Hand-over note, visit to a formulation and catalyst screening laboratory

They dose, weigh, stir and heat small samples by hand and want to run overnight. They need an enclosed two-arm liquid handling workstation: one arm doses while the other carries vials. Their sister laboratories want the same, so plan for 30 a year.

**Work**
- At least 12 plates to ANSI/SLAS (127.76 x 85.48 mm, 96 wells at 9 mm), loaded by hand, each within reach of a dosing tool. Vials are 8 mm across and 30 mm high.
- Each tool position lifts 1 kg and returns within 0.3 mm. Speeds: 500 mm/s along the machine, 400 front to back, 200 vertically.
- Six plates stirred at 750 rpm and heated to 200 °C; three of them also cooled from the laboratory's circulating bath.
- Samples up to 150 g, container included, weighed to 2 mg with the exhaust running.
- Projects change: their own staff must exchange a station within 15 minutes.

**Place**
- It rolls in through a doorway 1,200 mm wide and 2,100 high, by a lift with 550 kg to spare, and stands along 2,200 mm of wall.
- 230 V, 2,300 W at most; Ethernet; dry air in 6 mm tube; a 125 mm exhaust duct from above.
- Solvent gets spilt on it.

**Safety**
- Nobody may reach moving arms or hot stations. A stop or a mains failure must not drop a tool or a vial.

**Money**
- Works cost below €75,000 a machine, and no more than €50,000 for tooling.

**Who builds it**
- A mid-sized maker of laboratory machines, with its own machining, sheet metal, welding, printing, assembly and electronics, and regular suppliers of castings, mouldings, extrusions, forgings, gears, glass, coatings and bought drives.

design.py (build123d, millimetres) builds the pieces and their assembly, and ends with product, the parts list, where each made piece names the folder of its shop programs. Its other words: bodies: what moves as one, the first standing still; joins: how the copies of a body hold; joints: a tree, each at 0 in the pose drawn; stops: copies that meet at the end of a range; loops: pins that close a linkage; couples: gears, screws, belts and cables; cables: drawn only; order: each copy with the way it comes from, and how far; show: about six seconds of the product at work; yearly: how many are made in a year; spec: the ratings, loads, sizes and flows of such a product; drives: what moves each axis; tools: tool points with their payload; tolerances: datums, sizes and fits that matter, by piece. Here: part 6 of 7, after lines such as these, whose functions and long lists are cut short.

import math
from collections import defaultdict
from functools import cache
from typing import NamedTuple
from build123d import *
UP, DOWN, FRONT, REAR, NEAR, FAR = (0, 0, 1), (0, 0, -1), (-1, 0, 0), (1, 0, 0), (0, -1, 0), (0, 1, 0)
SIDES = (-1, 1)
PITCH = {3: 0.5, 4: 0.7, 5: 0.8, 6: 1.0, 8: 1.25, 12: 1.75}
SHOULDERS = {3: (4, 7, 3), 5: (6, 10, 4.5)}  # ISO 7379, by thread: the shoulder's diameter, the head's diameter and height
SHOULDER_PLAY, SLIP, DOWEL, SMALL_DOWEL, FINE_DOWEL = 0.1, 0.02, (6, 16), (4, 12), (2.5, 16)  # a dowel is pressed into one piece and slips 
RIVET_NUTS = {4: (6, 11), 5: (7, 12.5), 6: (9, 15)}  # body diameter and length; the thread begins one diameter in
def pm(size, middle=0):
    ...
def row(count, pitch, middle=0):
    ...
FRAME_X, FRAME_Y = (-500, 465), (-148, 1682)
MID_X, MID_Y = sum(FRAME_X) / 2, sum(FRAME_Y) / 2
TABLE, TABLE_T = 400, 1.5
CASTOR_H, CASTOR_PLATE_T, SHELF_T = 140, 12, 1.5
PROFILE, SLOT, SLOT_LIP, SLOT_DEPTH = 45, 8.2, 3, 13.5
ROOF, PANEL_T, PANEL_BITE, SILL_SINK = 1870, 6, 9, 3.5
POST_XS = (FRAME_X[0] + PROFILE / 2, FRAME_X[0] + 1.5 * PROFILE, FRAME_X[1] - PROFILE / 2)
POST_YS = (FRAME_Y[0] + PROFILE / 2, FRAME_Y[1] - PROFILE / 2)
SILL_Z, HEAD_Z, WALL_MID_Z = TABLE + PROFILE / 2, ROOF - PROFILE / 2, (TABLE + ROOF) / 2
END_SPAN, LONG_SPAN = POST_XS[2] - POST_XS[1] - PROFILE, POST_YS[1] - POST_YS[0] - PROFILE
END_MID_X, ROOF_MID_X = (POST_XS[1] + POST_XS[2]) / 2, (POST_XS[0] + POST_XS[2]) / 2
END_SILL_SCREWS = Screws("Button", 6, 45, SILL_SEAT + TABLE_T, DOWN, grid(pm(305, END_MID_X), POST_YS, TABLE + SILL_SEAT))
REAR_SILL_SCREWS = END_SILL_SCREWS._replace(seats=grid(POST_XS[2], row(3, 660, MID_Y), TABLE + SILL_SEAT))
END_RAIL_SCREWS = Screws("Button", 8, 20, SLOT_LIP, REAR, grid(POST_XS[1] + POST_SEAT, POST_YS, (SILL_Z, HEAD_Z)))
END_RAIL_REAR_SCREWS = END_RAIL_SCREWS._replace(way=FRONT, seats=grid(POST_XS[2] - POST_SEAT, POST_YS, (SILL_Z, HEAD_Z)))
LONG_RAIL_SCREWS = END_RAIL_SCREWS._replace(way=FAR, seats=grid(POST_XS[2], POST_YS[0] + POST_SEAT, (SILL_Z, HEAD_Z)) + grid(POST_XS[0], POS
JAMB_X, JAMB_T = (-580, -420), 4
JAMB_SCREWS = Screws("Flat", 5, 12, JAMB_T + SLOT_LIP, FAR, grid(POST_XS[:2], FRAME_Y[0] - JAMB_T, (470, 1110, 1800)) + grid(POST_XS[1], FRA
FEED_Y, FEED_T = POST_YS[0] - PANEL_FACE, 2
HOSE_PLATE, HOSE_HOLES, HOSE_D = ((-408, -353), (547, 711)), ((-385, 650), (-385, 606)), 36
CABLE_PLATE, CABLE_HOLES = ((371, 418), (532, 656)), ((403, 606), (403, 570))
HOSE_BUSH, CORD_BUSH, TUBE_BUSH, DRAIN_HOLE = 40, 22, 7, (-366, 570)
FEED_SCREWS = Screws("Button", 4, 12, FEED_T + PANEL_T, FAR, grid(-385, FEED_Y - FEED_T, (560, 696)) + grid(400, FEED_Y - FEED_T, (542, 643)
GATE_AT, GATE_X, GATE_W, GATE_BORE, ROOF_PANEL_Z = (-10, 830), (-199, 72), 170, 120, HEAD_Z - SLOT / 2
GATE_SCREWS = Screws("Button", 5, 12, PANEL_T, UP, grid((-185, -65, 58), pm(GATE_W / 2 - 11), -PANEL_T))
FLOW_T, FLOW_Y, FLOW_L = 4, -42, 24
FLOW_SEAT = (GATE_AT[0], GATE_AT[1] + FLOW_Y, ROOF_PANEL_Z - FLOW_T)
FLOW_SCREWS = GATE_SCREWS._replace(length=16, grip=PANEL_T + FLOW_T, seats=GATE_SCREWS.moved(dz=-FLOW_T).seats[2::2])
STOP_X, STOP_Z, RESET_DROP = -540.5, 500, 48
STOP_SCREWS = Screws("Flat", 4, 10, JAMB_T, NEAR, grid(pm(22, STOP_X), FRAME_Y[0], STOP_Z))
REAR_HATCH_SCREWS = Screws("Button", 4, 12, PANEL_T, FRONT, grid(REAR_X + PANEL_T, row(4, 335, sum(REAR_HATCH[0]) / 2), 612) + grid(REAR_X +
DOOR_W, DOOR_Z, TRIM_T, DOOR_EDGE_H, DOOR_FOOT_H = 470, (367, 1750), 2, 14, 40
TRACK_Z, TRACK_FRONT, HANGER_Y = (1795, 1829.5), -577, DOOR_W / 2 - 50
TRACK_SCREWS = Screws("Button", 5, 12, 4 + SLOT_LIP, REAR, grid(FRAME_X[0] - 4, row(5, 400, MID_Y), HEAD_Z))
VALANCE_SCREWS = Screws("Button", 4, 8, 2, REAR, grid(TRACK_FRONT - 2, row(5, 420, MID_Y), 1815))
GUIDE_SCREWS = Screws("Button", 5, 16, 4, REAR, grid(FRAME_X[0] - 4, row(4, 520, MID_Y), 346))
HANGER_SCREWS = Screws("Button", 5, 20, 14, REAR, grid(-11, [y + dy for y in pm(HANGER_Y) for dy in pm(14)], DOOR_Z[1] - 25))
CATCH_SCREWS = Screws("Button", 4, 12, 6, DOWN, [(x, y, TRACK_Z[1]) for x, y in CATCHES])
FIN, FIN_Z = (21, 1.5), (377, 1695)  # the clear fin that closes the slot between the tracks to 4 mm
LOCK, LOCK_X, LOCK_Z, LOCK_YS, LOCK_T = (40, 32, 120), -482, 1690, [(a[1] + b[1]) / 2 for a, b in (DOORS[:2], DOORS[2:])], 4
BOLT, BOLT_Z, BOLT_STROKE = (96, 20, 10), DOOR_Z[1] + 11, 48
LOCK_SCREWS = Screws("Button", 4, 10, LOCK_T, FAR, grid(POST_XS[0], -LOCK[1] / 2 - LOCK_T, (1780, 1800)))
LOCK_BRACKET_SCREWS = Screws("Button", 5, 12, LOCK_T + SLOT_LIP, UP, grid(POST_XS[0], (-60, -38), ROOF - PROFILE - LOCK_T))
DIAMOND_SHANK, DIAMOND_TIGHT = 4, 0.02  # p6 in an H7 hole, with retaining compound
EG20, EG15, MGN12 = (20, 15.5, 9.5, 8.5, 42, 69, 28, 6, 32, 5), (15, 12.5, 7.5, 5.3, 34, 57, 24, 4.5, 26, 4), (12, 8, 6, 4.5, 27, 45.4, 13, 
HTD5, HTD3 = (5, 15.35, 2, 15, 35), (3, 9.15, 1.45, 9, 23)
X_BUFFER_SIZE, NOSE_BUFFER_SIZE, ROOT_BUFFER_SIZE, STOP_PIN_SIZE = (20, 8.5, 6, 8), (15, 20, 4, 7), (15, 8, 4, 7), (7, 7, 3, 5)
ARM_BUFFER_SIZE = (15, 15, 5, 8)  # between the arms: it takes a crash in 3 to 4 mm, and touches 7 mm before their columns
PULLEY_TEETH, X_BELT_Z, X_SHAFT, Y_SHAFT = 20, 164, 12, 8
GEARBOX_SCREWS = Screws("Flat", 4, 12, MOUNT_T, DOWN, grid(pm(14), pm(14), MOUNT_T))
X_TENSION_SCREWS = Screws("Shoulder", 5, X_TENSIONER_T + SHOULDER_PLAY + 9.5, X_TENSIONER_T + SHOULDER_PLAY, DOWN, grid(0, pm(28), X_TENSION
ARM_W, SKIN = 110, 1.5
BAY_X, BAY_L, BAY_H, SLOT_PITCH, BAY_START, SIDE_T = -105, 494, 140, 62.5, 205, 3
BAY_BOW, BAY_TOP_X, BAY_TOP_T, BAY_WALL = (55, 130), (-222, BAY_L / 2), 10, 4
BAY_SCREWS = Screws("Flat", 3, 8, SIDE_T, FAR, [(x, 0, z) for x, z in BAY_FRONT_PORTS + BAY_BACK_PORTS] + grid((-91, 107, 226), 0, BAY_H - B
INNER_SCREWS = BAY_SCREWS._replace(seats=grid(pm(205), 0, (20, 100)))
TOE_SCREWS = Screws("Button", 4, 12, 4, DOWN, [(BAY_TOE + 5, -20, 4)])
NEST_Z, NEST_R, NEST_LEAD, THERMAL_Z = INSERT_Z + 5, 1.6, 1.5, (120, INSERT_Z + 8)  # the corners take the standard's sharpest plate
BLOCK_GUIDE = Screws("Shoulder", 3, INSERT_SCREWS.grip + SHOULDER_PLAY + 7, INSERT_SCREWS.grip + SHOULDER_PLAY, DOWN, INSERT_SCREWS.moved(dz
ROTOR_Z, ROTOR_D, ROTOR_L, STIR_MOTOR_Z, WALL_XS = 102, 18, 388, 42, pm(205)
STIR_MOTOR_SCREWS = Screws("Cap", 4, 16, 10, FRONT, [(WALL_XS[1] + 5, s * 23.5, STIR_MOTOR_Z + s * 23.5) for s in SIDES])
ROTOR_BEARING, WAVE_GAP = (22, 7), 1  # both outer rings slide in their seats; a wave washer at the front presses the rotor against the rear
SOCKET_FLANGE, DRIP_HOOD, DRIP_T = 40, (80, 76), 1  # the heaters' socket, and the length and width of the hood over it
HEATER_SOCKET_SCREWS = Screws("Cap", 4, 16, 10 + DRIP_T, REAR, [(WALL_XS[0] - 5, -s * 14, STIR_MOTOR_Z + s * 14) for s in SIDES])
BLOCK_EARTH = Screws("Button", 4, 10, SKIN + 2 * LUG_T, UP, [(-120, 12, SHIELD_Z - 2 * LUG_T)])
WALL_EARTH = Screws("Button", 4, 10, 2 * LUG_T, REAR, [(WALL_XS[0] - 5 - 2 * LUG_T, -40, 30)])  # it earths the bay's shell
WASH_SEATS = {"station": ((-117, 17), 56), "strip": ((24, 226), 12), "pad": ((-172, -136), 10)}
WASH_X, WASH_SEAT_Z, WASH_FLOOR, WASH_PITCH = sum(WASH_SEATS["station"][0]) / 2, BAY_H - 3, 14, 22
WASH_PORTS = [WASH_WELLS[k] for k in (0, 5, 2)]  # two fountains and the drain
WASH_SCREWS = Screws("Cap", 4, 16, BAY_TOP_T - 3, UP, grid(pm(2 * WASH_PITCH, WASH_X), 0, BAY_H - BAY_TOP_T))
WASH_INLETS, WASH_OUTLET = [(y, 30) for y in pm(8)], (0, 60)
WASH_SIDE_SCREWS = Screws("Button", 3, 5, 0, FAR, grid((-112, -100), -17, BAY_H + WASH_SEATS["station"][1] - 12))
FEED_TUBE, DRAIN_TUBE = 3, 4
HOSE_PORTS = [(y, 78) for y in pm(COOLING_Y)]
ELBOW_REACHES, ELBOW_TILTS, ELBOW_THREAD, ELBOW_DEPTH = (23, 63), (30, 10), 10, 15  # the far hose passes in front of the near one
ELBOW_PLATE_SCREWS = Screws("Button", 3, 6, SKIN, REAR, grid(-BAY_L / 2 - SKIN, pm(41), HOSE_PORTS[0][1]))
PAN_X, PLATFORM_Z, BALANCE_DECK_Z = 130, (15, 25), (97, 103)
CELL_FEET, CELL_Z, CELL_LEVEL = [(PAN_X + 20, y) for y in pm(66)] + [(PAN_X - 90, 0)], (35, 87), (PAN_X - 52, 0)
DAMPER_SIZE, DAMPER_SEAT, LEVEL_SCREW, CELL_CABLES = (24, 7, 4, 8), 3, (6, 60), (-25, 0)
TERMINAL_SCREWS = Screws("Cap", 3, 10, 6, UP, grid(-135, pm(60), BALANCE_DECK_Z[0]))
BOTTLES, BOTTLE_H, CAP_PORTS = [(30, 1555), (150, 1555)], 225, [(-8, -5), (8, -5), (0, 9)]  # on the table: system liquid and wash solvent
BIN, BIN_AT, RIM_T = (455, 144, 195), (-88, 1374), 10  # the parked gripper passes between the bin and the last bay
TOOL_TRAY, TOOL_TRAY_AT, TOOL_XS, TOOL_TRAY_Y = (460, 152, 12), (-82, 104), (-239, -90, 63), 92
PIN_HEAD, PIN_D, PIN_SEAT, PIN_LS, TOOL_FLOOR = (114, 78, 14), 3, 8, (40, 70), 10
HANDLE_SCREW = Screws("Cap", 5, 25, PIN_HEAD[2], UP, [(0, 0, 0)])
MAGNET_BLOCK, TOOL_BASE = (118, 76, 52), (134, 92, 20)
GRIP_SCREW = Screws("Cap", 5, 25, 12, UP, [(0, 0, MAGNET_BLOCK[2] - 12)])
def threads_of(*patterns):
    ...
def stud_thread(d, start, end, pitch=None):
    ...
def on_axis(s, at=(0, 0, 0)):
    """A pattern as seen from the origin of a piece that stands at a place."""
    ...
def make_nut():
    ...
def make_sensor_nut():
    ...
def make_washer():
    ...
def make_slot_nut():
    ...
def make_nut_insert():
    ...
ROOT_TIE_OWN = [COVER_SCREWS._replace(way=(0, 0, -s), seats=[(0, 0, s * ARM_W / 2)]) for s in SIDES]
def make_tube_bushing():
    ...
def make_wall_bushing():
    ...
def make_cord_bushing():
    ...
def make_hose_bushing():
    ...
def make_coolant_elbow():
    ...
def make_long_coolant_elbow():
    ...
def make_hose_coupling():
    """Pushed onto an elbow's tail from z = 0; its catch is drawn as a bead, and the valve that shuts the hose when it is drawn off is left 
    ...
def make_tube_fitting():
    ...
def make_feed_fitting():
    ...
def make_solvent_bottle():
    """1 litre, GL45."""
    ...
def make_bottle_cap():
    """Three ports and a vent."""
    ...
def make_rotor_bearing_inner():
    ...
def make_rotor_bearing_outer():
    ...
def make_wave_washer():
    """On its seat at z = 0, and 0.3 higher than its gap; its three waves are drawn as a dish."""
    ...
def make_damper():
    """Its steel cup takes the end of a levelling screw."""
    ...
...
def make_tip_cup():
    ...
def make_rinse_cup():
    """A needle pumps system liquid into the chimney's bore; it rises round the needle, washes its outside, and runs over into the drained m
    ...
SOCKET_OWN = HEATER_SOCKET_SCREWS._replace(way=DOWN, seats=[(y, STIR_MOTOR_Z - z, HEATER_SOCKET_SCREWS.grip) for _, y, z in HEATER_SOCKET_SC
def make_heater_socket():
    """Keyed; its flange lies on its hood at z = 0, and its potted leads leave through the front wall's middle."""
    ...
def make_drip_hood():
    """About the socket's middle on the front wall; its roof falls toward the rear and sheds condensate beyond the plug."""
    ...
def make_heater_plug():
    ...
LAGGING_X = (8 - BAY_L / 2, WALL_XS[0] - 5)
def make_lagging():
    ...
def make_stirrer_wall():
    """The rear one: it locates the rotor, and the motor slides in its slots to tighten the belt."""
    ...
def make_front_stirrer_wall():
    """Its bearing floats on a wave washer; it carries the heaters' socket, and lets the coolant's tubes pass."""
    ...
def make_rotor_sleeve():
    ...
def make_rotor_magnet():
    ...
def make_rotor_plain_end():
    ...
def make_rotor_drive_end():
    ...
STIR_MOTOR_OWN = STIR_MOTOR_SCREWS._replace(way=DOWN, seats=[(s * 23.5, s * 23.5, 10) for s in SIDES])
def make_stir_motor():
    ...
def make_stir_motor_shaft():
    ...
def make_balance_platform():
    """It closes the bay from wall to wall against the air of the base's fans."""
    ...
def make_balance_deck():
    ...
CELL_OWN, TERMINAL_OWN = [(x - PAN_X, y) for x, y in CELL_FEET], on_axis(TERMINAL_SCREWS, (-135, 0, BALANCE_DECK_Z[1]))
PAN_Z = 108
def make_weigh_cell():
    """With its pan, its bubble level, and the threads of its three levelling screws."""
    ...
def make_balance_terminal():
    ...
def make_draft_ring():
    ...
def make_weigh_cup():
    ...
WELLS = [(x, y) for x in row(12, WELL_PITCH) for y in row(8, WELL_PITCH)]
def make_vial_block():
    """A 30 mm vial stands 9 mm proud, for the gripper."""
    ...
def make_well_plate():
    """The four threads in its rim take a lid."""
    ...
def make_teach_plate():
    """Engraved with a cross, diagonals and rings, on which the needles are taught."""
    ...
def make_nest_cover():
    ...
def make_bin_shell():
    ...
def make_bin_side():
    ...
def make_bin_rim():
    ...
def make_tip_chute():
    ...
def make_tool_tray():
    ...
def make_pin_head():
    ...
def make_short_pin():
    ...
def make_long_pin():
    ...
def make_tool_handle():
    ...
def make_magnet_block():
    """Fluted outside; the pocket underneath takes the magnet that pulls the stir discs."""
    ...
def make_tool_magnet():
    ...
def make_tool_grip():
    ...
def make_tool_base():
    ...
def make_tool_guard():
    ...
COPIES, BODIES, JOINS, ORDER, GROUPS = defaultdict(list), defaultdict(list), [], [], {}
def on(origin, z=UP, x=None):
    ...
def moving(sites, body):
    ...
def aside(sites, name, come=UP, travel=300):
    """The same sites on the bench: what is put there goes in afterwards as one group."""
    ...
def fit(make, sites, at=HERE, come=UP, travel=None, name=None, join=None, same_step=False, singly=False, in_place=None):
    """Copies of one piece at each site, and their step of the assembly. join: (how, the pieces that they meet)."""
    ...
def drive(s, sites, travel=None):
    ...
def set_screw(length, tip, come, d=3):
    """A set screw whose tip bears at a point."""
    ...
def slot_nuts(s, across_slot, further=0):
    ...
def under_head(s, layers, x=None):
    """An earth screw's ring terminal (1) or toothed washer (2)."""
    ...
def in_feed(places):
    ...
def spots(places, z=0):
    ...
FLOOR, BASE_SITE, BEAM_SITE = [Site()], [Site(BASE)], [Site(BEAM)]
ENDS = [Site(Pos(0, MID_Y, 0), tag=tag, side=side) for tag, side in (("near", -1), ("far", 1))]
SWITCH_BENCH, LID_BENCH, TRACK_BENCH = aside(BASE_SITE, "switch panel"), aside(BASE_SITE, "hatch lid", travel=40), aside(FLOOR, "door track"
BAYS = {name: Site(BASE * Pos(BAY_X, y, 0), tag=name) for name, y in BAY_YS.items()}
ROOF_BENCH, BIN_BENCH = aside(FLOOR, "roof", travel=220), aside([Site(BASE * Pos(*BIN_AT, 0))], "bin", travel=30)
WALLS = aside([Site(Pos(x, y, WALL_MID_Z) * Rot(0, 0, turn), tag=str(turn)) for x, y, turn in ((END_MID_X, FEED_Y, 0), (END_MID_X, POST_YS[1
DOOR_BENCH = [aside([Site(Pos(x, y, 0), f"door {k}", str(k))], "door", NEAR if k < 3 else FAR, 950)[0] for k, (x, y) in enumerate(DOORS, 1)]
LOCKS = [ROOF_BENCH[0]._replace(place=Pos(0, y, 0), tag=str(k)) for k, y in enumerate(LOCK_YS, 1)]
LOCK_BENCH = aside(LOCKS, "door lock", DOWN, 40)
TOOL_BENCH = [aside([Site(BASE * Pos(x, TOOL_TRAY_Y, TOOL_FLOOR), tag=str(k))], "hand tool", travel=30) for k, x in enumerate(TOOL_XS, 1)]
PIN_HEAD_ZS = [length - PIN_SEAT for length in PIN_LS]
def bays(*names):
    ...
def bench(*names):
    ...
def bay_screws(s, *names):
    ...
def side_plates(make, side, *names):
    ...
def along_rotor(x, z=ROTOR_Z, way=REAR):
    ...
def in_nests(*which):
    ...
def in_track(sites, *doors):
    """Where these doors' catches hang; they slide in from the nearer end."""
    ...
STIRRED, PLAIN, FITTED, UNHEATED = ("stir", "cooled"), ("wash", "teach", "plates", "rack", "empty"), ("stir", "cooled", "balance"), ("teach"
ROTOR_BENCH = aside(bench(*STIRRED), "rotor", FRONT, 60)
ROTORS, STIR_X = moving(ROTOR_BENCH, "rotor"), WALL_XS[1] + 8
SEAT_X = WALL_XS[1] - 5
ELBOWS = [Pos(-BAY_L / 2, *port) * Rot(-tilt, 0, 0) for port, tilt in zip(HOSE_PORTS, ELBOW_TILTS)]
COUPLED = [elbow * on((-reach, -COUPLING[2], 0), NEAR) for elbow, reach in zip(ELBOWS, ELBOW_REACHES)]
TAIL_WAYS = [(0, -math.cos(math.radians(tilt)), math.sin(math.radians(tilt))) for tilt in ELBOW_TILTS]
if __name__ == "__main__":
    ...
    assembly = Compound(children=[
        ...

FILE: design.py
        *fit(make_hot_lug, bench(*STIRRED), under_head(BLOCK_EARTH, 1, FRONT), DOWN),  # Hot lug
        *drive(BLOCK_EARTH, bench(*STIRRED)),  # Button screw M4x10
        *fit(make_wash_bay_top, bench("wash")),  # Wash bay top
        *fit(make_wash_station, bench("wash"), [Pos(WASH_X, 0, WASH_SEAT_Z)]),  # Wash station
        *drive(WASH_SCREWS, bench("wash")),  # Cap screw M4x16
        *drive(WASH_SIDE_SCREWS, bench("wash")),  # Button screw M3x5
        *fit(make_feed_fitting, bench("wash"), [on((x, 0, WASH_SEAT_Z), DOWN) for x in WASH_PORTS[:2]], DOWN),  # Feed fitting
        *fit(make_tube_fitting, bench("wash"), [on((WASH_PORTS[2], 0, WASH_SEAT_Z), DOWN)], DOWN),  # Tube fitting
        *fit(make_balance_platform, bench("balance")),  # Balance platform
        *fit(make_damper, bench("balance"), spots(CELL_FEET, PLATFORM_Z[1])),  # Damper
        *fit(make_weigh_cell, CELL_BENCH := aside(bench("balance"), "weigh cell", travel=40), [Pos(PAN_X, 0, 0)]),  # Weigh cell
        *fit(make_levelling_screw, CELL_BENCH, spots(CELL_FEET, PLATFORM_Z[1] + DAMPER_SIZE[1] - DAMPER_SEAT + LEVEL_SCREW[1]), join=("rests", "Damper")),  # Levelling screw
        *side_plates(make_bay_near_side, -1, *PLAIN),  # Bay near side
        *side_plates(make_fitted_near_side, -1, *FITTED),  # Fitted near side
        *fit(make_balance_deck, TERMINAL_BENCH := aside(bench("balance"), "balance deck", travel=60)),  # Balance deck
        *fit(make_balance_terminal, TERMINAL_BENCH, [Pos(-135, 0, BALANCE_DECK_Z[1])]),  # Balance terminal
        *drive(TERMINAL_SCREWS, TERMINAL_BENCH),  # Cap screw M3x10
        *fit(make_balance_frame, bench("balance")),  # Balance frame
        *fit(make_stirrer_wall, bench(*STIRRED), [Pos(SEAT_X, 0, 0)], REAR, 60),  # Stirrer wall
        *fit(make_stir_motor, bench(*STIRRED), along_rotor(SEAT_X, STIR_MOTOR_Z), FRONT),  # Stir motor
        *fit(make_stir_motor_shaft, STIR_SHAFTS := moving(bench(*STIRRED), "stir pulley"), along_rotor(SEAT_X, STIR_MOTOR_Z), same_step=True),  # Stir motor shaft
        *drive(STIR_MOTOR_SCREWS, bench(*STIRRED)),  # Cap screw M4x16
        *fit(make_rotor_sleeve, ROTORS, along_rotor(0)),  # Rotor sleeve
        *fit(make_rotor_magnet, ROTORS, [along_rotor(x)[0] for x in row(3, 121)], REAR, ROTOR_L, join=("glue", "Rotor sleeve")),  # Rotor magnet
        *fit(make_rotor_plain_end, ROTORS, along_rotor(-ROTOR_L / 2, way=FRONT), FRONT, join=("glue", "Rotor sleeve")),  # Rotor plain end
        *fit(make_rotor_drive_end, ROTORS, along_rotor(ROTOR_L / 2), REAR, join=("glue", "Rotor sleeve")),  # Rotor drive end
        *fit(make_rotor_bearing_inner, ROTORS, along_rotor(-SEAT_X, way=FRONT), FRONT, join=("press", "Rotor plain end")),  # Rotor bearing inner
        *fit(make_rotor_bearing_outer, ROTOR_BENCH, along_rotor(-SEAT_X, way=FRONT), same_step=True),  # Rotor bearing outer
        *fit(make_rotor_bearing_inner, ROTORS, along_rotor(SEAT_X), REAR, 40, join=("press", "Rotor drive end")),  # Rotor bearing inner
        *fit(make_rotor_bearing_outer, ROTOR_BENCH, along_rotor(SEAT_X), same_step=True),  # Rotor bearing outer
        *fit(make_wave_washer, bench(*STIRRED), along_rotor(-SEAT_X - ROTOR_BEARING[1] - WAVE_GAP), FRONT),  # Wave washer
        *fit(make_front_stirrer_wall, bench(*STIRRED), [Pos(-SEAT_X, 0, 0) * Rot(0, 0, 180)], FRONT, 90),  # Front stirrer wall
        *fit(make_lagging, bench("cooled"), [on((LAGGING_X[0], *port), REAR) for port in HOSE_PORTS], FRONT, 70),  # Lagging
        *fit(make_drip_hood, bench(*STIRRED), [Pos(-SEAT_X, 0, STIR_MOTOR_Z)], REAR),  # Drip hood
        *fit(make_heater_socket, bench(*STIRRED), AT_SOCKET := along_rotor(DRIP_T - SEAT_X, STIR_MOTOR_Z, FRONT), REAR),  # Heater socket
        *drive(HEATER_SOCKET_SCREWS, bench(*STIRRED)),  # Cap screw M4x16
        *fit(make_heater_plug, bench(*STIRRED), AT_SOCKET, REAR, join=("press", "Heater socket")),  # Heater plug
        *fit(make_lock_washer, bench(*STIRRED), under_head(WALL_EARTH, 2), FRONT),  # Lock washer
        *fit(make_earth_lug, bench(*STIRRED), under_head(WALL_EARTH, 1, FAR), FRONT),  # Earth lug
        *drive(WALL_EARTH, bench(*STIRRED)),  # Button screw M4x10
        *fit(make_y_pulley, ROTOR_PULLEYS := moving(bench(*STIRRED), "rotor"), along_rotor(STIR_X), REAR, 50),  # Y pulley
        *drive(set_screw(4, (STIR_X + HTD3[3] / 2, 3.5, ROTOR_Z), FAR), ROTOR_PULLEYS, 70),  # Set screw M3x4
        *fit(make_y_pulley, STIR_SHAFTS, along_rotor(STIR_X, STIR_MOTOR_Z), REAR, 50),  # Y pulley
        *drive(set_screw(4, (STIR_X + HTD3[3] / 2, 3.5, STIR_MOTOR_Z), FAR), STIR_SHAFTS, 70),  # Set screw M3x4
        *fit(make_stir_belt, bench(*STIRRED), [on((STIR_X, 0, (ROTOR_Z + STIR_MOTOR_Z) / 2), REAR, UP)], in_place="wound"),  # Stir belt
        *fit(make_narrow_bay_front, bench("wash"), come=FRONT),  # Narrow bay front
        *fit(make_wall_bushing, bench("wash"), [on((BAY_WALL - BAY_L / 2, *WASH_OUTLET), REAR)], REAR, join=("press", "Narrow bay front")),  # Wall bushing
        *fit(make_bay_front, bench("stir", "teach", "plates", "rack", "empty"), come=FRONT),  # Bay front
        *fit(make_cooled_bay_front, bench("cooled"), come=FRONT),  # Cooled bay front
        *fit(make_elbow_plate, bench("cooled"), come=FRONT),  # Elbow plate
        *drive(ELBOW_PLATE_SCREWS, bench("cooled")),  # Button screw M3x6
        *fit(make_coolant_elbow, bench("cooled"), ELBOWS[:1], FRONT, join=("crimp", "Coolant feed")),  # Coolant elbow
        *fit(make_long_coolant_elbow, bench("cooled"), ELBOWS[1:], FRONT, join=("crimp", "Cooling loop")),  # Long coolant elbow
        *fit(make_wide_bay_front, bench("balance"), come=FRONT),  # Wide bay front
        *fit(make_narrow_bay_back, bench("wash"), come=REAR),  # Narrow bay back
        *fit(make_wall_bushing, bench("wash"), [on((BAY_L / 2 - BAY_WALL, *port), FRONT) for port in WASH_INLETS], FRONT, join=("press", "Narrow bay back")),  # Wall bushing
        *fit(make_bay_back, bench(*STIRRED, *UNHEATED), come=REAR),  # Bay back
        *fit(make_wide_bay_back, bench("balance"), come=REAR),  # Wide bay back
        *side_plates(make_bay_far_side, 1, *PLAIN),  # Bay far side
        *side_plates(make_fitted_far_side, 1, *FITTED),  # Fitted far side
        *bay_screws(INNER_SCREWS, *FITTED),  # Flat screw M3x8
        *bay_screws(BAY_SCREWS),  # Flat screw M3x8
        *drive(TOE_SCREWS, bays()),  # Button screw M4x12
        *fit(make_hose_coupling, bays("cooled"), COUPLED[:1], TAIL_WAYS[0], 60, join=("snap", "Coolant elbow")),  # Hose coupling
        *fit(make_hose_coupling, bays("cooled"), COUPLED[1:], TAIL_WAYS[1], 60, join=("snap", "Long coolant elbow")),  # Hose coupling
        *fit(make_reservoir_strip, bays("wash"), [Pos(sum(WASH_SEATS["strip"][0]) / 2, 0, WASH_SEAT_Z)], join=("rests", "Wash bay top")),  # Reservoir strip

        *fit(make_blot_pad, bays("wash"), [Pos(sum(WASH_SEATS["pad"][0]) / 2, 0, WASH_SEAT_Z)], join=("rests", "Wash bay top")),  # Blot pad
        *fit(make_well_plate, bays("stir"), in_nests(0, 1, 2), name="Dark well plate", join=("rests", "Thermal block")),  # Dark well plate
        *fit(make_well_plate, bays("cooled"), in_nests(0), name="Dark well plate", join=("rests", "Thermal block")),  # Dark well plate
        *fit(make_well_plate, bays("cooled"), in_nests(1, 2), join=("rests", "Thermal block")),  # Well plate
        *fit(make_nest_cover, bays("teach"), in_nests(0), join=("rests", "Nest plate")),  # Nest cover
        *fit(make_teach_plate, bays("teach"), in_nests(1), join=("rests", "Nest plate")),  # Teach plate
        *fit(make_vial_block, bays("teach"), in_nests(2), join=("rests", "Nest plate")),  # Vial block
        *fit(make_vial_block, bays("plates"), in_nests(1, 2), join=("rests", "Nest plate")),  # Vial block
        *fit(make_vial_block, bays("plates"), in_nests(0), name="Dark vial block", join=("rests", "Nest plate")),  # Dark vial block
        *fit(make_draft_ring, bays("balance"), [Pos(PAN_X, 0, BALANCE_DECK_Z[1])], join=("rests", "Balance deck")),  # Draft ring
        *fit(make_weigh_cup, bays("balance"), [Pos(PAN_X, 0, PAN_Z)], join=("rests", "Weigh cell")),  # Weigh cup
        *fit(make_dispense_head, bays("rack"), spots(RACK_BORES[1:4:2], THERMAL_Z[1]), join=("rests", "Rack plate")),  # Dispense head
        *fit(make_dispense_stem, bays("rack"), spots(RACK_BORES[1:4:2], THERMAL_Z[1] + 16.5), travel=30, join=("press", "Dispense head")),  # Dispense stem
        *fit(make_tip_cup, bays("rack"), spots(RACK_CUPS[1:], THERMAL_Z[1]), join=("rests", "Rack plate")),  # Tip cup
        *fit(make_rinse_cup, RINSE_BENCH := aside([BAYS["rack"]._replace(place=BAYS["rack"].place * Pos(*RACK_CUPS[0], THERMAL_Z[1]))], "rinse cup", travel=60), join=("rests", "Rack plate")),  # Rinse cup
        *fit(make_tube_fitting, RINSE_BENCH, [on((*RINSE_DRAIN, -8), DOWN)], DOWN),  # Tube fitting
        *fit(make_bin_shell, BIN_BENCH, join=("rests", "Deck")),  # Bin shell
        *fit(make_bin_side, [BIN_BENCH[0]._replace(side=side) for side in SIDES], lambda side: [Pos(0, side * (BIN[1] - SKIN) / 2, 0)], FAR, join=("weld", "Bin shell")),  # Bin side
        *fit(make_bin_rim, BIN_BENCH, [Pos(0, 0, BIN[2])], join=("rests", "Bin shell", "Bin side")),  # Bin rim
        *fit(make_tip_chute, FLOOR, [Pos(-255, 1556, TABLE)], join=("rests", "Table top")),  # Tip chute
        *fit(make_solvent_bottle, FLOOR, spots(BOTTLES, TABLE), join=("rests", "Table top")),  # Solvent bottle
        *fit(make_bottle_cap, FLOOR, spots(BOTTLES, TABLE), same_step=True),  # Bottle cap
        *fit(make_tool_tray, BASE_SITE, spots([TOOL_TRAY_AT]), join=("rests", "Deck")),  # Tool tray
        *fit(make_pin_head, TOOL_BENCH[0], [Pos(0, 0, PIN_HEAD_ZS[0])], name="Blue pin head"),  # Blue pin head
        *fit(make_tool_handle, TOOL_BENCH[0], [Pos(0, 0, PIN_HEAD_ZS[0] + PIN_HEAD[2])], name="Blue tool handle"),  # Blue tool handle
        *drive(HANDLE_SCREW.moved(dz=PIN_HEAD_ZS[0]), TOOL_BENCH[0]),  # Cap screw M5x25
        *fit(make_short_pin, TOOL_BENCH[0], spots(WELLS), DOWN, join=("press", "Blue pin head")),  # Short pin
        *fit(make_pin_head, TOOL_BENCH[1], [Pos(0, 0, PIN_HEAD_ZS[1])], name="Orange pin head"),  # Orange pin head
        *fit(make_tool_handle, TOOL_BENCH[1], [Pos(0, 0, PIN_HEAD_ZS[1] + PIN_HEAD[2])], name="Orange tool handle"),  # Orange tool handle
        *drive(HANDLE_SCREW.moved(dz=PIN_HEAD_ZS[1]), TOOL_BENCH[1]),  # Cap screw M5x25
        *fit(make_long_pin, TOOL_BENCH[1], spots(WELLS), DOWN, join=("press", "Orange pin head")),  # Long pin
        *fit(make_tool_base, PARKED := [TOOL_BENCH[2][0]._replace(groups=())], join=("rests", "Tool tray")),  # Tool base
        *fit(make_magnet_block, TOOL_BENCH[2], IN_BASE := [Pos(0, 0, TOOL_BASE[2] - 3)], join=("rests", "Tool base")),  # Magnet block
        *fit(make_tool_grip, TOOL_BENCH[2], [IN_BASE[0] * Pos(0, 0, MAGNET_BLOCK[2])]),  # Tool grip
        *drive(GRIP_SCREW.moved(dz=TOOL_BASE[2] - 3), TOOL_BENCH[2], 80),  # Cap screw M5x25
        *fit(make_tool_magnet, TOOL_BENCH[2], IN_BASE, DOWN, join=("glue", "Magnet block")),  # Tool magnet
        *fit(make_tool_guard, PARKED, IN_BASE, travel=175, join=("rests", "Tool base")),  # Tool guard
        *fit(make_end_sill, FLOOR, [Pos(END_MID_X, y, SILL_Z) for y in POST_YS]),  # End sill
        *fit(make_rear_sill, FLOOR, [Pos(POST_XS[2], MID_Y, SILL_Z)]),  # Rear sill
        *drive(END_SILL_SCREWS._replace(seats=END_SILL_SCREWS.seats + REAR_SILL_SCREWS.seats), FLOOR),  # Button screw M6x45
        *fit(make_post, FLOOR, [Pos(POST_XS[i], POST_YS[j], WALL_MID_Z) * Rot(0, 0, turn) for i, j, turn in ((1, 0, 0), (2, 0, 90), (2, 1, 180), (1, 1, 270))], travel=100),  # Post
        *fit(make_near_panel, WALLS[:1]),  # Near panel
        *fit(make_far_panel, WALLS[1:2]),  # Far panel
        *fit(make_rear_panel, WALLS[2:]),  # Rear panel
        *fit(make_nut_insert, WALLS[2:], [on((u, 0, v), NEAR) for u, v in (on_rear_panel(y, z) for _, y, z in REAR_HATCH_SCREWS.seats)], REAR, join=("press", "Rear panel")),  # Nut insert
        *fit(make_end_gasket, WALLS[:2], in_place="wound"),  # End gasket
        *fit(make_rear_gasket, WALLS[2:], in_place="wound"),  # Rear gasket
        *fit(make_rear_hatch, FLOOR, come=REAR),  # Rear hatch
        *drive(REAR_HATCH_SCREWS, FLOOR),  # Button screw M4x12
        *fit(make_roof_panel, ROOF_BENCH, [Pos(ROOF_MID_X, MID_Y, ROOF_PANEL_Z)]),  # Roof panel
        *fit(make_blast_gate, ROOF_BENCH, [Pos(*GATE_AT, ROOF_PANEL_Z + PANEL_T)]),  # Blast gate
        *drive(GATE_SCREWS._replace(seats=GATE_SCREWS.seats[:2] + GATE_SCREWS.seats[3::2]).moved(*GATE_AT, ROOF_PANEL_Z + PANEL_T), ROOF_BENCH),  # Button screw M5x12
        *fit(make_flow_strap, ROOF_BENCH, [Pos(*GATE_AT, ROOF_PANEL_Z + PANEL_T)], DOWN),  # Flow strap
        *drive(FLOW_SCREWS.moved(*GATE_AT, ROOF_PANEL_Z + PANEL_T), ROOF_BENCH),  # Button screw M5x16
        *fit(make_flow_switch, ROOF_BENCH, [Pos(*FLOW_SEAT)], DOWN),  # Flow switch
        *fit(make_end_head_rail, [ROOF_BENCH[0]._replace(side=side) for side in SIDES], lambda side: [Pos(END_MID_X, POST_YS[side > 0], HEAD_Z)], FAR),  # End head rail
        *fit(make_long_head_rail, ROOF_BENCH, [Pos(POST_XS[0], MID_Y, HEAD_Z)], FRONT),  # Long head rail
        *fit(make_long_head_rail, ROOF_BENCH, [Pos(POST_XS[2], MID_Y, HEAD_Z)], REAR),  # Long head rail
        *fit(make_slot_nut, ROOF_BENCH, slot_nuts(TRACK_SCREWS, UP), NEAR, LONG_SPAN),  # Slot nut
        *fit(make_slot_nut, ROOF_BENCH, [nut for y in LOCK_YS for nut in slot_nuts(LOCK_BRACKET_SCREWS.moved(dy=y), REAR)], NEAR, LONG_SPAN),  # Slot nut
        *fit(make_door_lock, LOCK_BENCH, [Pos(LOCK_X, 0, LOCK_Z)]),  # Door lock
        *fit(make_lock_bolt, moving(LOCK_BENCH, "bolt"), [Pos(LOCK_X + LOCK[0] / 2, 0, BOLT_Z)], same_step=True),  # Lock bolt
        *fit(make_lock_bracket, LOCK_BENCH, [Pos(POST_XS[0], 0, ROOF - PROFILE)], NEAR),  # Lock bracket
        *drive(LOCK_SCREWS, LOCK_BENCH),  # Button screw M4x10
        *drive(LOCK_BRACKET_SCREWS, LOCKS),  # Button screw M5x12
        *drive(END_RAIL_SCREWS, FLOOR, 70),  # Button screw M8x20
        *drive(END_RAIL_REAR_SCREWS, FLOOR, 70),  # Button screw M8x20
        *fit(make_post, ENDS, lambda side: [Pos(POST_XS[0], POST_YS[side > 0] - MID_Y, WALL_MID_Z) * Rot(0, 0, -90 * (side > 0))], FAR),  # Post
        *drive(LONG_RAIL_SCREWS.moved(dy=-MID_Y).mirrored(), ENDS, 70),  # Button screw M8x20
        *fit(make_hose_plate, FLOOR, [Pos(HOSE_PLATE[0][0], FEED_Y, HOSE_PLATE[1][0])], NEAR, 40),  # Hose plate
        *fit(make_cable_plate, FLOOR, [Pos(CABLE_PLATE[0][0], FEED_Y, CABLE_PLATE[1][0])], NEAR, 40),  # Cable plate
        *drive(FEED_SCREWS, FLOOR),  # Button screw M4x12
        *fit(make_washer, FLOOR, slot_nuts(FEED_SCREWS, REAR), FAR),  # Washer
        *fit(make_nut, FLOOR, slot_nuts(FEED_SCREWS, REAR, 0.8), FAR),  # Nut
        *fit(make_hose_bushing, FLOOR, in_feed(HOSE_HOLES), NEAR, join=("press", "Hose plate")),  # Hose bushing
        *fit(make_tube_bushing, FLOOR, in_feed([DRAIN_HOLE]), NEAR, join=("press", "Hose plate")),  # Tube bushing
        *fit(make_cord_bushing, FLOOR, in_feed(CABLE_HOLES), NEAR, join=("press", "Cable plate")),  # Cord bushing
        *fit(make_door_track, TRACK_BENCH, [Pos(FRAME_X[0], MID_Y, TRACK_Z[0])], FRONT),  # Door track
        *fit(make_door_catch, in_track(TRACK_BENCH, 1, 2), come=FAR, travel=950),  # Door catch
        *drive(CATCH_SCREWS._replace(seats=CATCH_SCREWS.seats[1:3]), TRACK_BENCH),  # Button screw M4x12
        *drive(TRACK_SCREWS, FLOOR),  # Button screw M5x12
        *fit(make_door_switch, FLOOR, [on((x, y, TRACK_Z[1] - 6), DOWN) for x, y in DOOR_SWITCHES]),  # Door switch
        *fit(make_sensor_nut, FLOOR, spots(DOOR_SWITCHES, TRACK_Z[1]), travel=60),  # Sensor nut
        *fit(make_door_guide, FLOOR, [Pos(FRAME_X[0], MID_Y, 360)], FRONT),  # Door guide
        *drive(GUIDE_SCREWS, FLOOR),  # Button screw M5x16
        *fit(make_door_leaf, DOOR_BENCH, [Pos(0, 0, DOOR_Z[0])]),  # Door leaf
        *fit(make_door_foot, DOOR_BENCH, [Pos(0, 0, DOOR_Z[0] - TRIM_T) * Rot(0, 0, 90)], DOWN, join=("glue", "Door leaf")),  # Door foot
        *fit(make_door_edge, [site._replace(side=side) for site in DOOR_BENCH for side in SIDES], lambda side: [Pos(0, side * DOOR_W / 2, DOOR_Z[0] + DOOR_FOOT_H - TRIM_T) * Rot(0, 0, 90 + 90 * side)], FAR, join=("glue", "Door leaf")),  # Door edge
        *fit(make_door_hanger, DOOR_BENCH, [Pos(0, y, DOOR_Z[1]) for y in pm(HANGER_Y)]),  # Door hanger
        *drive(HANGER_SCREWS, DOOR_BENCH),  # Button screw M5x20
        *fit(make_door_tag, DOOR_BENCH, [Pos(0, HANGER_Y, DOOR_Z[1] + HANGER_LIP + HANGER_STEM)], join=("glue", "Door hanger")),  # Door tag
        *fit(make_door_fin, [site._replace(side=-side) for site, side in zip(DOOR_BENCH[::3], SIDES)], lambda side: [Pos(PANEL_T / 2 + TRIM_T, side * (DOOR_W - DOOR_EDGE_H) / 2, FIN_Z[0])], REAR, join=("glue", "Door edge")),  # Door fin
        *fit(make_door_catch, in_track(FLOOR, 0, 3), come=FAR),  # Door catch
        *drive(CATCH_SCREWS._replace(seats=CATCH_SCREWS.seats[::3]), FLOOR),  # Button screw M4x12
        *fit(make_slot_nut, ENDS, lambda side: slot_nuts(JAMB_SCREWS.moved(dy=-MID_Y).mirrored(-side), REAR), travel=ROOF - TABLE),  # Slot nut
        *fit(make_near_jamb, JAMB_BENCH := aside(FLOOR, "near jamb", NEAR, 40), [Pos(FRAME_X[0], FRAME_Y[0], TABLE)]),  # Near jamb
        *fit(make_stop_box, JAMB_BENCH, STOP_AT := [Pos(STOP_X, FRAME_Y[0] - JAMB_T, STOP_Z)], NEAR),  # Stop box
        *fit(make_stop_lid, JAMB_BENCH, STOP_AT, same_step=True),  # Stop lid
        *fit(make_stop_button, JAMB_BENCH, [STOP_AT[0] * on((-52, -34, 0), FRONT)], same_step=True),  # Stop button
        *fit(make_reset_button, JAMB_BENCH, [STOP_AT[0] * on((-52, -34, -RESET_DROP), FRONT)], same_step=True),  # Reset button
        *drive(STOP_SCREWS, JAMB_BENCH),  # Flat screw M4x10
        *fit(make_far_jamb, FLOOR, [Pos(FRAME_X[0], FRAME_Y[1], TABLE)], FAR),  # Far jamb
        *drive(JAMB_SCREWS.moved(dy=-MID_Y).mirrored(), ENDS),  # Flat screw M5x12
        *fit(make_post_cap, FLOOR, [Pos(box.center().X, box.center().Y, ROOF) for _, box, _ in COPIES["Post"]], singly=True),  # Post cap
        *fit(make_valance, FLOOR, [Pos(TRACK_FRONT, MID_Y, ROOF)], FRONT),  # Valance
        *drive(VALANCE_SCREWS, FLOOR),  # Button screw M4x8
    ])
    JOINS.extend([cap, post, "press"] for (cap, *_), (post, *_) in zip(COPIES["Post cap"], COPIES["Post"]))
    for k, door in enumerate(("door 2", "door 3"), 1):
        GROUPS[door][1]["aside"] = {f"Lock bolt-{k}": [BOLT_STROKE, 0, 0]}  # the inner doors slide in past the drawn bolts

# ---------------------------------------------------------------- the product
PLATE_AL, PROFILE_AL, SHEET_AL, STEEL, STAINLESS, TURNED_SS, POM = "aluminium 6061-T6", "aluminium 6063-T6", "aluminium 5052-H32", "mild steel S235", "stainless steel 304", "stainless steel 303", "acetal (POM)"
PALE, BLACK, GREY, WHITE = "#bdbeb8 paint", "#1e1f22 paint", "#77797a paint", "#f1f0ea plastic"
MADE = [
    (STEEL, GREY, "Stand leg, Stand low rail, Stand low cross, Stand front rail, Stand rear rail, Stand top cross, Stand bearer, Castor plate, Shelf"),
    (STAINLESS, "stainless steel", "Table top, Hose plate, Cable plate, Door edge, Door foot, Air plate, Inlet plate, Z chain bracket, X chain bracket, Sensor bracket, Saddle cover, Bin shell, Bin side, Tip chute, Rotor sleeve, Heater plate, "
                                   "Drip hood, Elbow plate, Lock bracket, Flow strap"),
    ("stainless steel 316", "#45464a ptfe", "Needle, Needle tip"),
    (TURNED_SS, "stainless steel", "Needle holder, Rotor plain end, Rotor drive end, X idler spacer, Y idler spacer, Y idler collar"),
    ("stainless steel 420", "stainless steel", "Rack, Pinion"),
    (PROFILE_AL, "aluminium", "Post, End sill, Rear sill, End head rail, Long head rail, Door track, Door guide, Base fascia, Arm spine, Narrow bay front, Bay front, Cooled bay front, Wide bay front, Narrow bay back, Bay back, Wide bay back"),
    (PROFILE_AL, PALE, "Beam front cover, Beam top cover, Far top cover, Hood, Column cover"),
    (PROFILE_AL, "#bdbeb8 anodised", "Column spine"),
    (PROFILE_AL, "#8d8f8e anodised", "Beam"),
    (PLATE_AL, "aluminium", "Base floor, Base foot, Bulkhead, Base back, Deck, Beam end, X motor mount, Y motor mount, X tensioner, Y tensioner, Short finger, Long finger, X belt jaw, Y belt jaw, Y belt lug, Upright, Saddle, "
                            "Nose plate, Gripper finger, Bay frame, Heated bay frame, Cooled bay frame, Balance frame, Balance platform, Balance deck, Stirrer wall, Front stirrer wall, Well plate, Tip cup, Draft ring, "
                            "Rail spacer, Joiner block"),
    (PLATE_AL, PALE, "Leg, Near cheek, Far cheek, Column cap, Tool head"),
    (PLATE_AL, "#1e1f22 anodised", "Base right end, Base left end, X plate, Y plate, Nest plate, Rack plate, Thermal block, Wash bay top, Magnet block, Dark well plate, Dark vial block"),
    (PLATE_AL, "#dc7418 anodised", "Beam cap, Front joiner, Top joiner, Nose cap, Orange pin head, Orange tool handle"),
    (PLATE_AL, "#2f4f86 anodised", "Blue pin head, Blue tool handle"),
    (PLATE_AL, "#9c2630 anodised", "Teach plate, Nest cover, Tool base"),
    (PLATE_AL, "#77797a anodised", "Vial block"),
    (SHEET_AL, PALE, "Near jamb, Far jamb, Valance, Arm cover, Root pan, Top strip, Box floor, Box cover"),
    (SHEET_AL, "aluminium", "Service housing, Switch panel, Hatch lid, Service cover, Housing back, Housing end, Chain tray, Bay near side, Bay far side, Fitted near side, Fitted far side"),
    (SHEET_AL, BLACK, "Pump housing"),
    ("acrylic", "clear", "Near panel, Far panel, Roof panel, Door leaf, Tool guard"),
    ("acrylic", "#dfe0e3 plastic", "Rear panel, Rear hatch"),
    (POM, WHITE, "Wash station, Rinse cup, Reservoir strip, Blot pad, Dispense head, Weigh cup, Bin rim, Tool tray"),
    ("PTFE", WHITE, "Insulator"),
    ("copper", "copper", "Cooling loop, Coolant feed"),
    ("FR4", "green plastic", "Interface board, Carriage board"),
]
SHARED = {"Dark well plate": "well_plate", "Dark vial block": "vial_block", "Blue pin head": "pin_head", "Orange pin head": "pin_head", "Blue tool handle": "tool_handle", "Orange tool handle": "tool_handle"}


def bought(what, finish="steel", grams=None, threads=None, material=None):
    words = {"bought": what, "finish": finish, "material": material or ("plastic" if "plastic" in finish else "rubber" if "rubber" in finish else "steel"), "grams": grams, "threads": threads}
    return {key: value for key, value in words.items() if value}


def set_thread(size, shaft, d):
    return [{"male": False, "d": d, "pitch": PITCH[d], "from": [size[1], 0, size[3] / 2], "to": [shaft / 2, 0, size[3] / 2]}]


def bought_shoulder_screw(s):
    return bought(f"shoulder screw ISO 7379 {SHOULDERS[s.d][0]} x {s.grip - SHOULDER_PLAY:g}, M{s.d}", "stainless steel", threads=stud_thread(s.d, (0, 0, -s.grip), (0, 0, -s.length)), material="stainless steel A2")


def bought_elbow(reach, grams):
    return bought(f"bulkhead compression elbow 6 mm, M{ELBOW_THREAD} x 1, reach {reach}, with swivel plug for a hose coupling", "brass", grams, stud_thread(ELBOW_THREAD, (0, 0, 0), (8, 0, 0), 1), "brass")


def bought_rivet_nut(d):
    return bought(f"blind rivet nut M{d}, small countersunk head", "zinc steel", threads=[{"male": False, "d": d, "pitch": PITCH[d], "from": [0, 0, -d], "to": [0, 0, -RIVET_NUTS[d][1]]}])


def bought_buffer(what, size, grams):
    d, high, stud, long = size
    return bought(f"{what} {d} x {high}, M{stud} stud", "black rubber", grams, stud_thread(stud, (0, 0, 0), (0, 0, -long)))


X_GUIDE, Y_GUIDE, Z_GUIDE = "linear guide EG20, preloaded", "linear guide EG15", "linear guide MGN12H"
X_SERVO = "brushless servo 48 V 100 W with encoder and 5:1 planetary gearbox, 12 mm shaft on bearings for 750 N radial"
Y_SERVO = "brushless servo 48 V 60 W with encoder and 4:1 planetary gearbox, 8 mm shaft on bearings for 450 N radial"
Z_SERVO, STIR_MOTOR = "brushless servo 48 V 40 W with encoder, 24 V power-off brake and 10:1 right-angle gearbox", "brushless motor 48 V 60 W, 57 mm, with built-in driver and 4:1 planetary gearbox"
PUMP = "syringe pump with stepper motor 24 V 20 W, 60 mm stroke, and selector valve"
GRIPPER_UNIT = "parallel gripper with servo motor 24 V 10 W, rack and pinion, 17 mm a jaw; its power-off brake and sprung drive keep the grip without power"
GUARD_LOCK = "guard lock with gear motor 24 V 5 W, rack-driven bolt of 48 mm stroke that stays put without power, two-channel bolt monitor"
X_CHAIN, Y_CHAIN, Z_CHAIN = "cable chain 26 x 25, R48", "cable chain 22 x 15, R38", "cable chain 32 x 18, R48"
CASTOR, STOP, BOTTLE = "heavy-duty swivel castor 100 with brake, M12 stem, 300 kg", "emergency stop station, two channels, with reset button", "laboratory bottle 1 l with vented GL45 cap, three ports"
DARK, LIGHT = "black plastic", "light grey plastic"
SPLASHED = {"material": "stainless steel A2", "finish": "stainless steel"}  # the small screws, which hold the tools, bays and covers
BOUGHT = {
    "Castor fork": bought(CASTOR, "zinc steel", 750, stud_thread(12, (0, 0, CASTOR_H), (0, 0, CASTOR_H + 20))), "Castor wheel": bought(CASTOR, DARK, 300),
    "Nut": {"bought": "ISO4032 M4"}, "Dispense stem": bought("grooved pin ISO 8745 4 x 60", "stainless steel"), "Clinch nut": {"bought": "CLINCH M3"}, "Standoff": {"bought": "STANDOFF M3x8"},
    "Short pin": {"bought": "ISO2338 3x40"}, "Long pin": {"bought": "ISO2338 3x70"}, "Cable bushing": bought("nylon cable bushing 14", DARK), "Tube bushing": bought("nylon cable bushing 7", DARK),
    "Wall bushing": bought("nylon cable bushing 7, for a 4 mm wall", DARK), "Cord bushing": bought("nylon cable bushing 22", DARK), "Hose bushing": bought("nylon cable bushing 40", DARK), "Cable gland": {"bought": "GLAND M12"},
    "Bulkhead bushing": bought("nylon cable bushing 14, for a 12 mm wall", DARK), "Entry plate": bought("press-in cable entry plate IP65, 20 membranes for 3 to 7 mm", LIGHT, 25),
    **{name: {"bought": f"ISO2338 {d}x{long}"} for name, (d, long) in (("Dowel", DOWEL), ("Small dowel", SMALL_DOWEL), ("Fine dowel", FINE_DOWEL))},
    "Post cap": bought(f"rubber end cap for slotted profile {PROFILE} x {PROFILE}, 80 Shore A", "grey rubber", 7),
    "Diamond pin": bought(f"shouldered diamond locating pin, hardened, head {DOWEL[0]} f7, shank {DIAMOND_SHANK} p6, {DOWEL[1]} long"),
    "Tensioner screw": bought_shoulder_screw(X_TENSION_SCREWS), "Guide screw": bought_shoulder_screw(BLOCK_GUIDE),
    "Low screw M3x6": bought("ultra-low head screw M3x6, head 6 x 0.8", "stainless steel", threads=stud_thread(3, (0, 0, 0), (0, 0, -6)), material="stainless steel A2"),
    "Washer": {"bought": "ISO7089 M4"}, "Sensor nut": {"bought": "ISO4035 M8x1"}, "Short sensor nut": {"bought": "ISO4035 M5x0.5"},
    "Earth rivet nut": bought_rivet_nut(4), "Guide rivet nut": bought_rivet_nut(5), "Rivet nut": bought_rivet_nut(6),
    "Slot nut": bought("slot nut 8, M5", "zinc steel", threads=[{"male": False, "d": 5, "pitch": 0.8, "from": [0, 0, 0], "to": [0, 0, 4.5]}]), "Board spacer": bought("nylon spacer 6 x 3.2 x 8", WHITE),
    **{f"{use} bearing {ring_name}": {"bought": f"BEARING {size}"} for use, size in (("X", 626), ("Rotor", 608)) for ring_name in ("inner", "outer")},
    **{f"Y bearing {ring_name}": bought("ball bearing 605-2RS, 5 x 14 x 5, C 1330 N, C0 505 N") for ring_name in ("inner", "outer")},
    "Wave washer": {**bought("wave spring washer for a 608 bearing, 21.6 x 17.2 x 0.25, 20 N", material="spring steel"), "flexible": True}, "Nut insert": {"bought": f"INSERT M4x{PANEL_T}"},
    "Root tie": bought(f"round spacer 6 x {ARM_W - 2 * SKIN:g}, M3 at both ends", "aluminium", threads=threads_of(*ROOT_TIE_OWN), material="aluminium"), "Cable tie": bought("cable tie 2.5 x 100", DARK),
    "Door lock": bought(GUARD_LOCK, DARK, 300, threads_of(LOCK_OWN)), "Lock bolt": bought(GUARD_LOCK, "stainless steel", 150),
    "X buffer": bought_buffer("polyurethane buffer 70 Shore A", X_BUFFER_SIZE, 9), "Nose buffer": bought_buffer("polyurethane buffer 90 Shore A", NOSE_BUFFER_SIZE, 7),
    "Arm buffer": bought_buffer("polyurethane buffer 90 Shore A", ARM_BUFFER_SIZE, 6),
    "Root buffer": bought_buffer("polyurethane buffer 70 Shore A", ROOT_BUFFER_SIZE, 4), "Stop pin": bought_buffer("steel stop pin with polyurethane sleeve", STOP_PIN_SIZE, 2),
    "Needle union": bought("compression union 3 mm, PEEK, finger-tight", "#cfc8b8 plastic", 2), "Coolant elbow": bought_elbow(ELBOW_REACHES[0], 45), "Long coolant elbow": bought_elbow(ELBOW_REACHES[1], 90),
    "Tube fitting": bought(f"tube fitting M6 for {DRAIN_TUBE} mm tube, with FFKM sealing ring, PEEK", "#cfc8b8 plastic", 2, stud_thread(6, (0, 0, 0), (0, 0, -12))),
    "Feed fitting": bought(f"tube fitting M6 for {FEED_TUBE} mm tube, with FFKM sealing ring, PEEK", "#cfc8b8 plastic", 2, stud_thread(6, (0, 0, 0), (0, 0, -12))),
    "Coolant valve": bought("angle solenoid valve 24 V 6 W IP65, normally closed, for heat-transfer oil at -40 to 200 C, 6 mm compression ends", "brass", 130, material="brass"),
    "Lagging": bought("closed-cell silicone sponge sleeve 6 x 16, to 200 C", "black rubber", 2, material="foam rubber"),
    "Block seal": bought("closed-cell FKM sponge seal 4 x 3, PTFE-faced, to 230 C, spliced endless", "black rubber", 8, material="foam rubber"),
    "Hot washer": bought("toothed lock washer DIN 6798 A 4.3, stainless", "stainless steel", material="stainless steel A2"), "Hot lug": bought("nickel ring terminal M4, 2.5 mm2, to 350 C", "nickel", material="nickel"),
    "Solvent bottle": bought(BOTTLE, "clear", 570, material="glass"), "Bottle cap": bought(BOTTLE, "#2f4f86 plastic", 25),
    "Pressure sensor": bought("in-line pressure sensor 24 V, CANopen", "#a8905c paint", 140, threads_of(SENSOR_OWN)), "Door tag": bought("coded tag 8 x 4 for a door switch", DARK, 1),
    "Lock washer": bought("toothed lock washer DIN 6798 A 4.3", "zinc steel"), "Earth lug": bought("ring terminal M4, 2.5 mm2", "tin", material="copper"),
    "Home sensor": bought("inductive sensor M8 x 1, 24 V PNP, factor 1: 2 mm on all metals", grams=15, threads=stud_thread(8, (0, 0, 0), (0, 0, -32), 1)),
    "Door switch": bought("coded door switch M8 x 1, two channels", grams=15, threads=stud_thread(8, (0, 0, 0), (0, 0, -32), 1)),
    "Short sensor": bought("inductive sensor M5 x 0.5, 24 V PNP, factor 1: 1 mm on all metals", grams=6, threads=stud_thread(5, (0, 0, 0), (0, 0, -25), 0.5)),
    "X rail": bought(X_GUIDE, grams=3000), "X block": bought(X_GUIDE, grams=240, threads=threads_of(block_screws(EG20))),
    "Y rail": bought(Y_GUIDE, grams=680), "Y block": bought(Y_GUIDE, grams=150, threads=threads_of(block_screws(EG15))),
    "Z rail": bought(Z_GUIDE, grams=320), "Z block": bought(Z_GUIDE, grams=54, threads=threads_of(block_screws(MGN12))),
    "X servo": bought(X_SERVO, BLACK, 920, threads_of(GEARBOX_SCREWS)), "X servo shaft": bought(X_SERVO, grams=40),
    "Y servo": bought(Y_SERVO, BLACK, 720, threads_of(GEARBOX_SCREWS)), "Y servo shaft": bought(Y_SERVO, grams=15),
    "Z servo": bought(Z_SERVO, BLACK, 560, threads_of(Z_MOTOR_OWN)), "Z servo shaft": bought(Z_SERVO, grams=10),
    "Stir motor": bought(STIR_MOTOR, BLACK, 950, threads_of(STIR_MOTOR_OWN)), "Stir motor shaft": bought(STIR_MOTOR, grams=20),
    "X pulley": bought("timing pulley HTD 5M, 20 teeth, bore 12", "aluminium", threads=set_thread(HTD5, X_SHAFT, 4), material="aluminium"), "X idler": bought("toothed idler pulley HTD 5M, 20 teeth, bored 19 for two bearings", "aluminium", material="aluminium"),
    "Y pulley": bought("timing pulley HTD 3M, 20 teeth, bore 8", "aluminium", threads=set_thread(HTD3, Y_SHAFT, 3), material="aluminium"), "Y idler": bought("steel toothed idler pulley HTD 3M, 20 teeth, bored 14 for two bearings"),
    "X belt": bought("timing belt HTD 2710-5M-15, steel cord, welded endless", "black rubber", 160), "Y belt": bought("timing belt HTD 1026-3M-9, steel cord", "black rubber", 25), "Stir belt": bought("timing belt HTD 180-3M-9, HNBR to 130 C", "black rubber", 5),
    "X chain run": bought(X_CHAIN, DARK, threads=threads_of(X_RUN_OWN)), "X chain bend": bought(X_CHAIN, DARK, threads=threads_of(X_BEND_OWN)),

    "Y chain run": bought(Y_CHAIN, DARK, threads=threads_of(Y_RUN_OWN)), "Y chain bend": bought(Y_CHAIN, DARK, threads=threads_of(Y_BEND_OWN)),
    "Z chain foot": bought(Z_CHAIN, DARK, threads=threads_of(Z_FOOT_OWN)), "Z chain link": bought(Z_CHAIN, DARK), "Z chain end": bought(Z_CHAIN, DARK, threads=threads_of(Z_END_OWN)),
    "Gripper": bought(GRIPPER_UNIT, "aluminium", 230, material="aluminium"), **{f"Gripper {end} jaw": bought(GRIPPER_UNIT, grams=25, threads=threads_of(JAW_OWN)) for end in ("front", "rear")},
    "Pump body": bought(PUMP, BLACK, 1900, threads_of(PUMP_OWN)), "Pump valve": bought(PUMP, "#cfc8b8 plastic", 40), "Syringe barrel": bought(PUMP, "clear", 8, material="glass"), "Syringe plunger": bought(PUMP, "stainless steel", 50),
    "Din rail": bought("mounting rail EN 60715 35 x 7.5", "zinc steel"), "Mains filter": bought("mains filter 250 V 16 A", "aluminium", 500), "Mains terminal": bought("terminal block 250 V 24 A, 2 x 3 ways", LIGHT, 50),
    "Arm terminal": bought("three-tier terminal block 60 V 10 A, 9 ways", LIGHT, 45), "Drive contactor": bought("safety contactor 4 poles, 48 V DC 25 A, coil 24 V", LIGHT, 420),
    "Contactor": bought("safety contactor 4 poles 25 A, coil 24 V", LIGHT, 420), "Safety relay": bought("safety relay 24 V, two channels, manual reset", "yellow plastic", 190),
    "Motor supply": bought("power supply 230 V to 48 V 20 A 960 W", "aluminium", 1900), "Logic supply": bought("power supply 230 V to 24 V 10 A 240 W", "aluminium", 800),
    "Motor protector": bought("electronic fuse 48 V, 8 channels of 2 to 10 A, remote reset", LIGHT, 170), "Logic protector": bought("electronic fuse 24 V, 8 channels of 1 to 6 A, remote reset", LIGHT, 170),
    "Tool protector": bought("electronic fuse 24 V, 4 channels of 1 to 6 A, remote reset", LIGHT, 110),
    "Earth terminal": bought("protective earth terminal block, 6 ways, with a foot that bites the rail", "#9ab520 plastic", 60),
    "Motion controller": bought("motion controller 24 V, Ethernet and CANopen", LIGHT, 450), "Serial server": bought("serial server 24 V, RS-232 and RS-485", DARK, 300),
    "X drive": bought("servo drive 48 V 10 A peak with its own 24 V logic input, CANopen, shorts its motor when unpowered", DARK, 350), "Y drive": bought("servo drive 48 V 6 A peak, CANopen, shorts its motor when unpowered", DARK, 45), "Z drive": bought("two-axis servo drive 48 V 4 A peak, CANopen", DARK, 80),
    "Bay controller": bought("temperature controller 24 V with a fused heater output 230 V 500 W, a valve output and an over-temperature limiter", LIGHT, 380), "Fan": bought("fan 80 x 25, 24 V 2 W", DARK, 80, threads_of(FAN_OWN)),
    "Mains inlet": bought("locking mains inlet 250 V 16 A", "#b03038 plastic", 80, threads_of(socket_screws(26))), "Network socket": bought("RJ45 panel coupler", LIGHT, 25, threads_of(socket_screws(13))),
    "Mains plug": bought("locking mains plug 250 V 16 A", "#b03038 plastic", 90), "Network plug": bought("RJ45 plug with boot", "#58b060 plastic", 5),
    "Air fitting": bought("push-in bulkhead air fitting 6, M12 x 1.5", LIGHT, 15, stud_thread(12, (0, 0, 0), (0, 0, -16), 1.5)),
    "Air gauge": bought("panel pressure gauge 63, 10 bar", "chrome", 250, threads_of(PANEL_OWN)), "Air regulator": bought("panel air regulator 8 bar with shut-off solenoid valve 24 V 2 W", DARK, 300, threads_of(PANEL_OWN)),
    "Power switch": bought("panel rocker circuit breaker 2 poles 250 V 16 A with 30 mA residual-current trip", DARK, 240, threads_of(PANEL_OWN)), "Flow display": bought("digital air flow sensor 24 V", "#1d7f9c plastic", 70, threads_of(DISPLAY_OWN)),
    "Ioniser bar": bought("air-assisted ioniser bar, 480 long", WHITE, 260, threads_of(IONISER_OWN)), "Ioniser supply": bought("ioniser supply 24 V 5 W with air connection", WHITE, 60, threads_of(SUPPLY_OWN)),
    "Heater socket": bought("flanged socket IP67 250 V 10 A, 2 poles and earth, potted leads", DARK, 60, threads_of(SOCKET_OWN)), "Heater plug": bought("locking plug IP67 250 V 10 A, 2 poles and earth, with cord grip", DARK, 50),
    "Thermocouple socket": bought("miniature thermocouple panel socket, type K, M6 stem", "#e0c020 plastic", 4, stud_thread(6, (0, 0, 0), (0, 0, 1 - BAY_TOP_T))), "Hatch gasket": bought("self-adhesive sealing strip EPDM 11 x 3, 2.4 m", "black rubber"),
    "Door catch": bought("magnetic end catch for a sliding door track, 15 N", DARK, 20, threads_of(CATCH_OWN)), "Door fin": bought("self-adhesive door fin 21 mm, clear PVC", "clear", material="PVC"),
    "Cartridge heater": bought("cartridge heater 230 V 110 W, 6.5 x 200, lead end sealed against moisture", "stainless steel"), "Block thermometer": bought("Pt100 probe 4 x 15, PTFE lead to 260 C", "stainless steel"), "Thermal cut out": bought("over-temperature probe 4 x 15 for the limiter, PTFE lead to 260 C", "stainless steel"),
    "Rotor magnet": bought("neodymium magnet 16 x 120, grade UH to 180 C, poled across", "nickel", 180), "Tool magnet": bought("ferrite magnet 100 x 60 x 10", BLACK, 280),
    "Weigh cell": bought("analytical weigh cell 24 V, 220 g, with bubble level", "stainless steel", 2500, [{"male": False, "d": 6, "pitch": PITCH[6], "from": [x, y, CELL_Z[1]], "to": [x, y, CELL_Z[0]]} for x, y in CELL_OWN]),
    "Levelling screw": bought("set screw M6x60 with flat point and nylon locking patch", "stainless steel", threads=stud_thread(6, (0, 0, 0), (0, 0, -LEVEL_SCREW[1])), material="stainless steel A2"),
    "Damper": bought_buffer("rubber damping foot with steel cup", DAMPER_SIZE, 10), "Balance terminal": bought("balance terminal 24 V", "#e6e4da plastic", 300, threads_of(TERMINAL_OWN)),
    "End gasket": bought("panel gasket channel EPDM, 4.5 m", "black rubber"), "Rear gasket": bought("panel gasket channel EPDM, 6.3 m", "black rubber"),
    "Door hanger": bought("sliding door roller hanger 40 kg", "#3a3b3d paint", 260, [{**thread, "to": [11, *thread["to"][1:]]} for thread in threads_of(HANGER_OWN)]),
    "Hose coupling": bought("hose coupling for heat-transfer oil at -40 to 200 C, shuts the hose when drawn off, leaves the plug open", "brass", 180, material="brass"),
    "Flow switch": bought("calorimetric air flow switch M12 x 1, 24 V PNP, on while air flows", "stainless steel", 40, stud_thread(12, (0, 0, 0), (0, 0, FLOW_T), 1)),
    "Blast gate": bought("aluminium blast gate 125", "aluminium", 900, threads_of(GATE_SCREWS), "aluminium"), "Tool grip": bought("fixed machine handle 22 x 120, M5", DARK, 45, threads_of(GRIP_SCREW.moved(dz=-MAGNET_BLOCK[2]))),
    "Stop box": bought(STOP, "#e8e8e2 plastic", 140, threads_of(on_axis(STOP_SCREWS, (STOP_X, FRAME_Y[0] - JAMB_T, STOP_Z)))), "Stop lid": bought(STOP, "#f0c419 plastic", 40), "Stop button": bought(STOP, "#c0281e plastic", 30),
    "Reset button": bought(STOP, "#2f4f86 plastic", 15),
}


def point(site, *at):
    return [round(v, 4) for v in (site.place * Pos(*at)).position]


def joint(name, kind, parent, child, at, axis, **words):
    return {"name": name, "type": kind, "on": parent, "moves": child, "at": at, "axis": list(axis), **words}


JOINTS, COUPLES, LOOPS, DRIVES = [], [], [], []
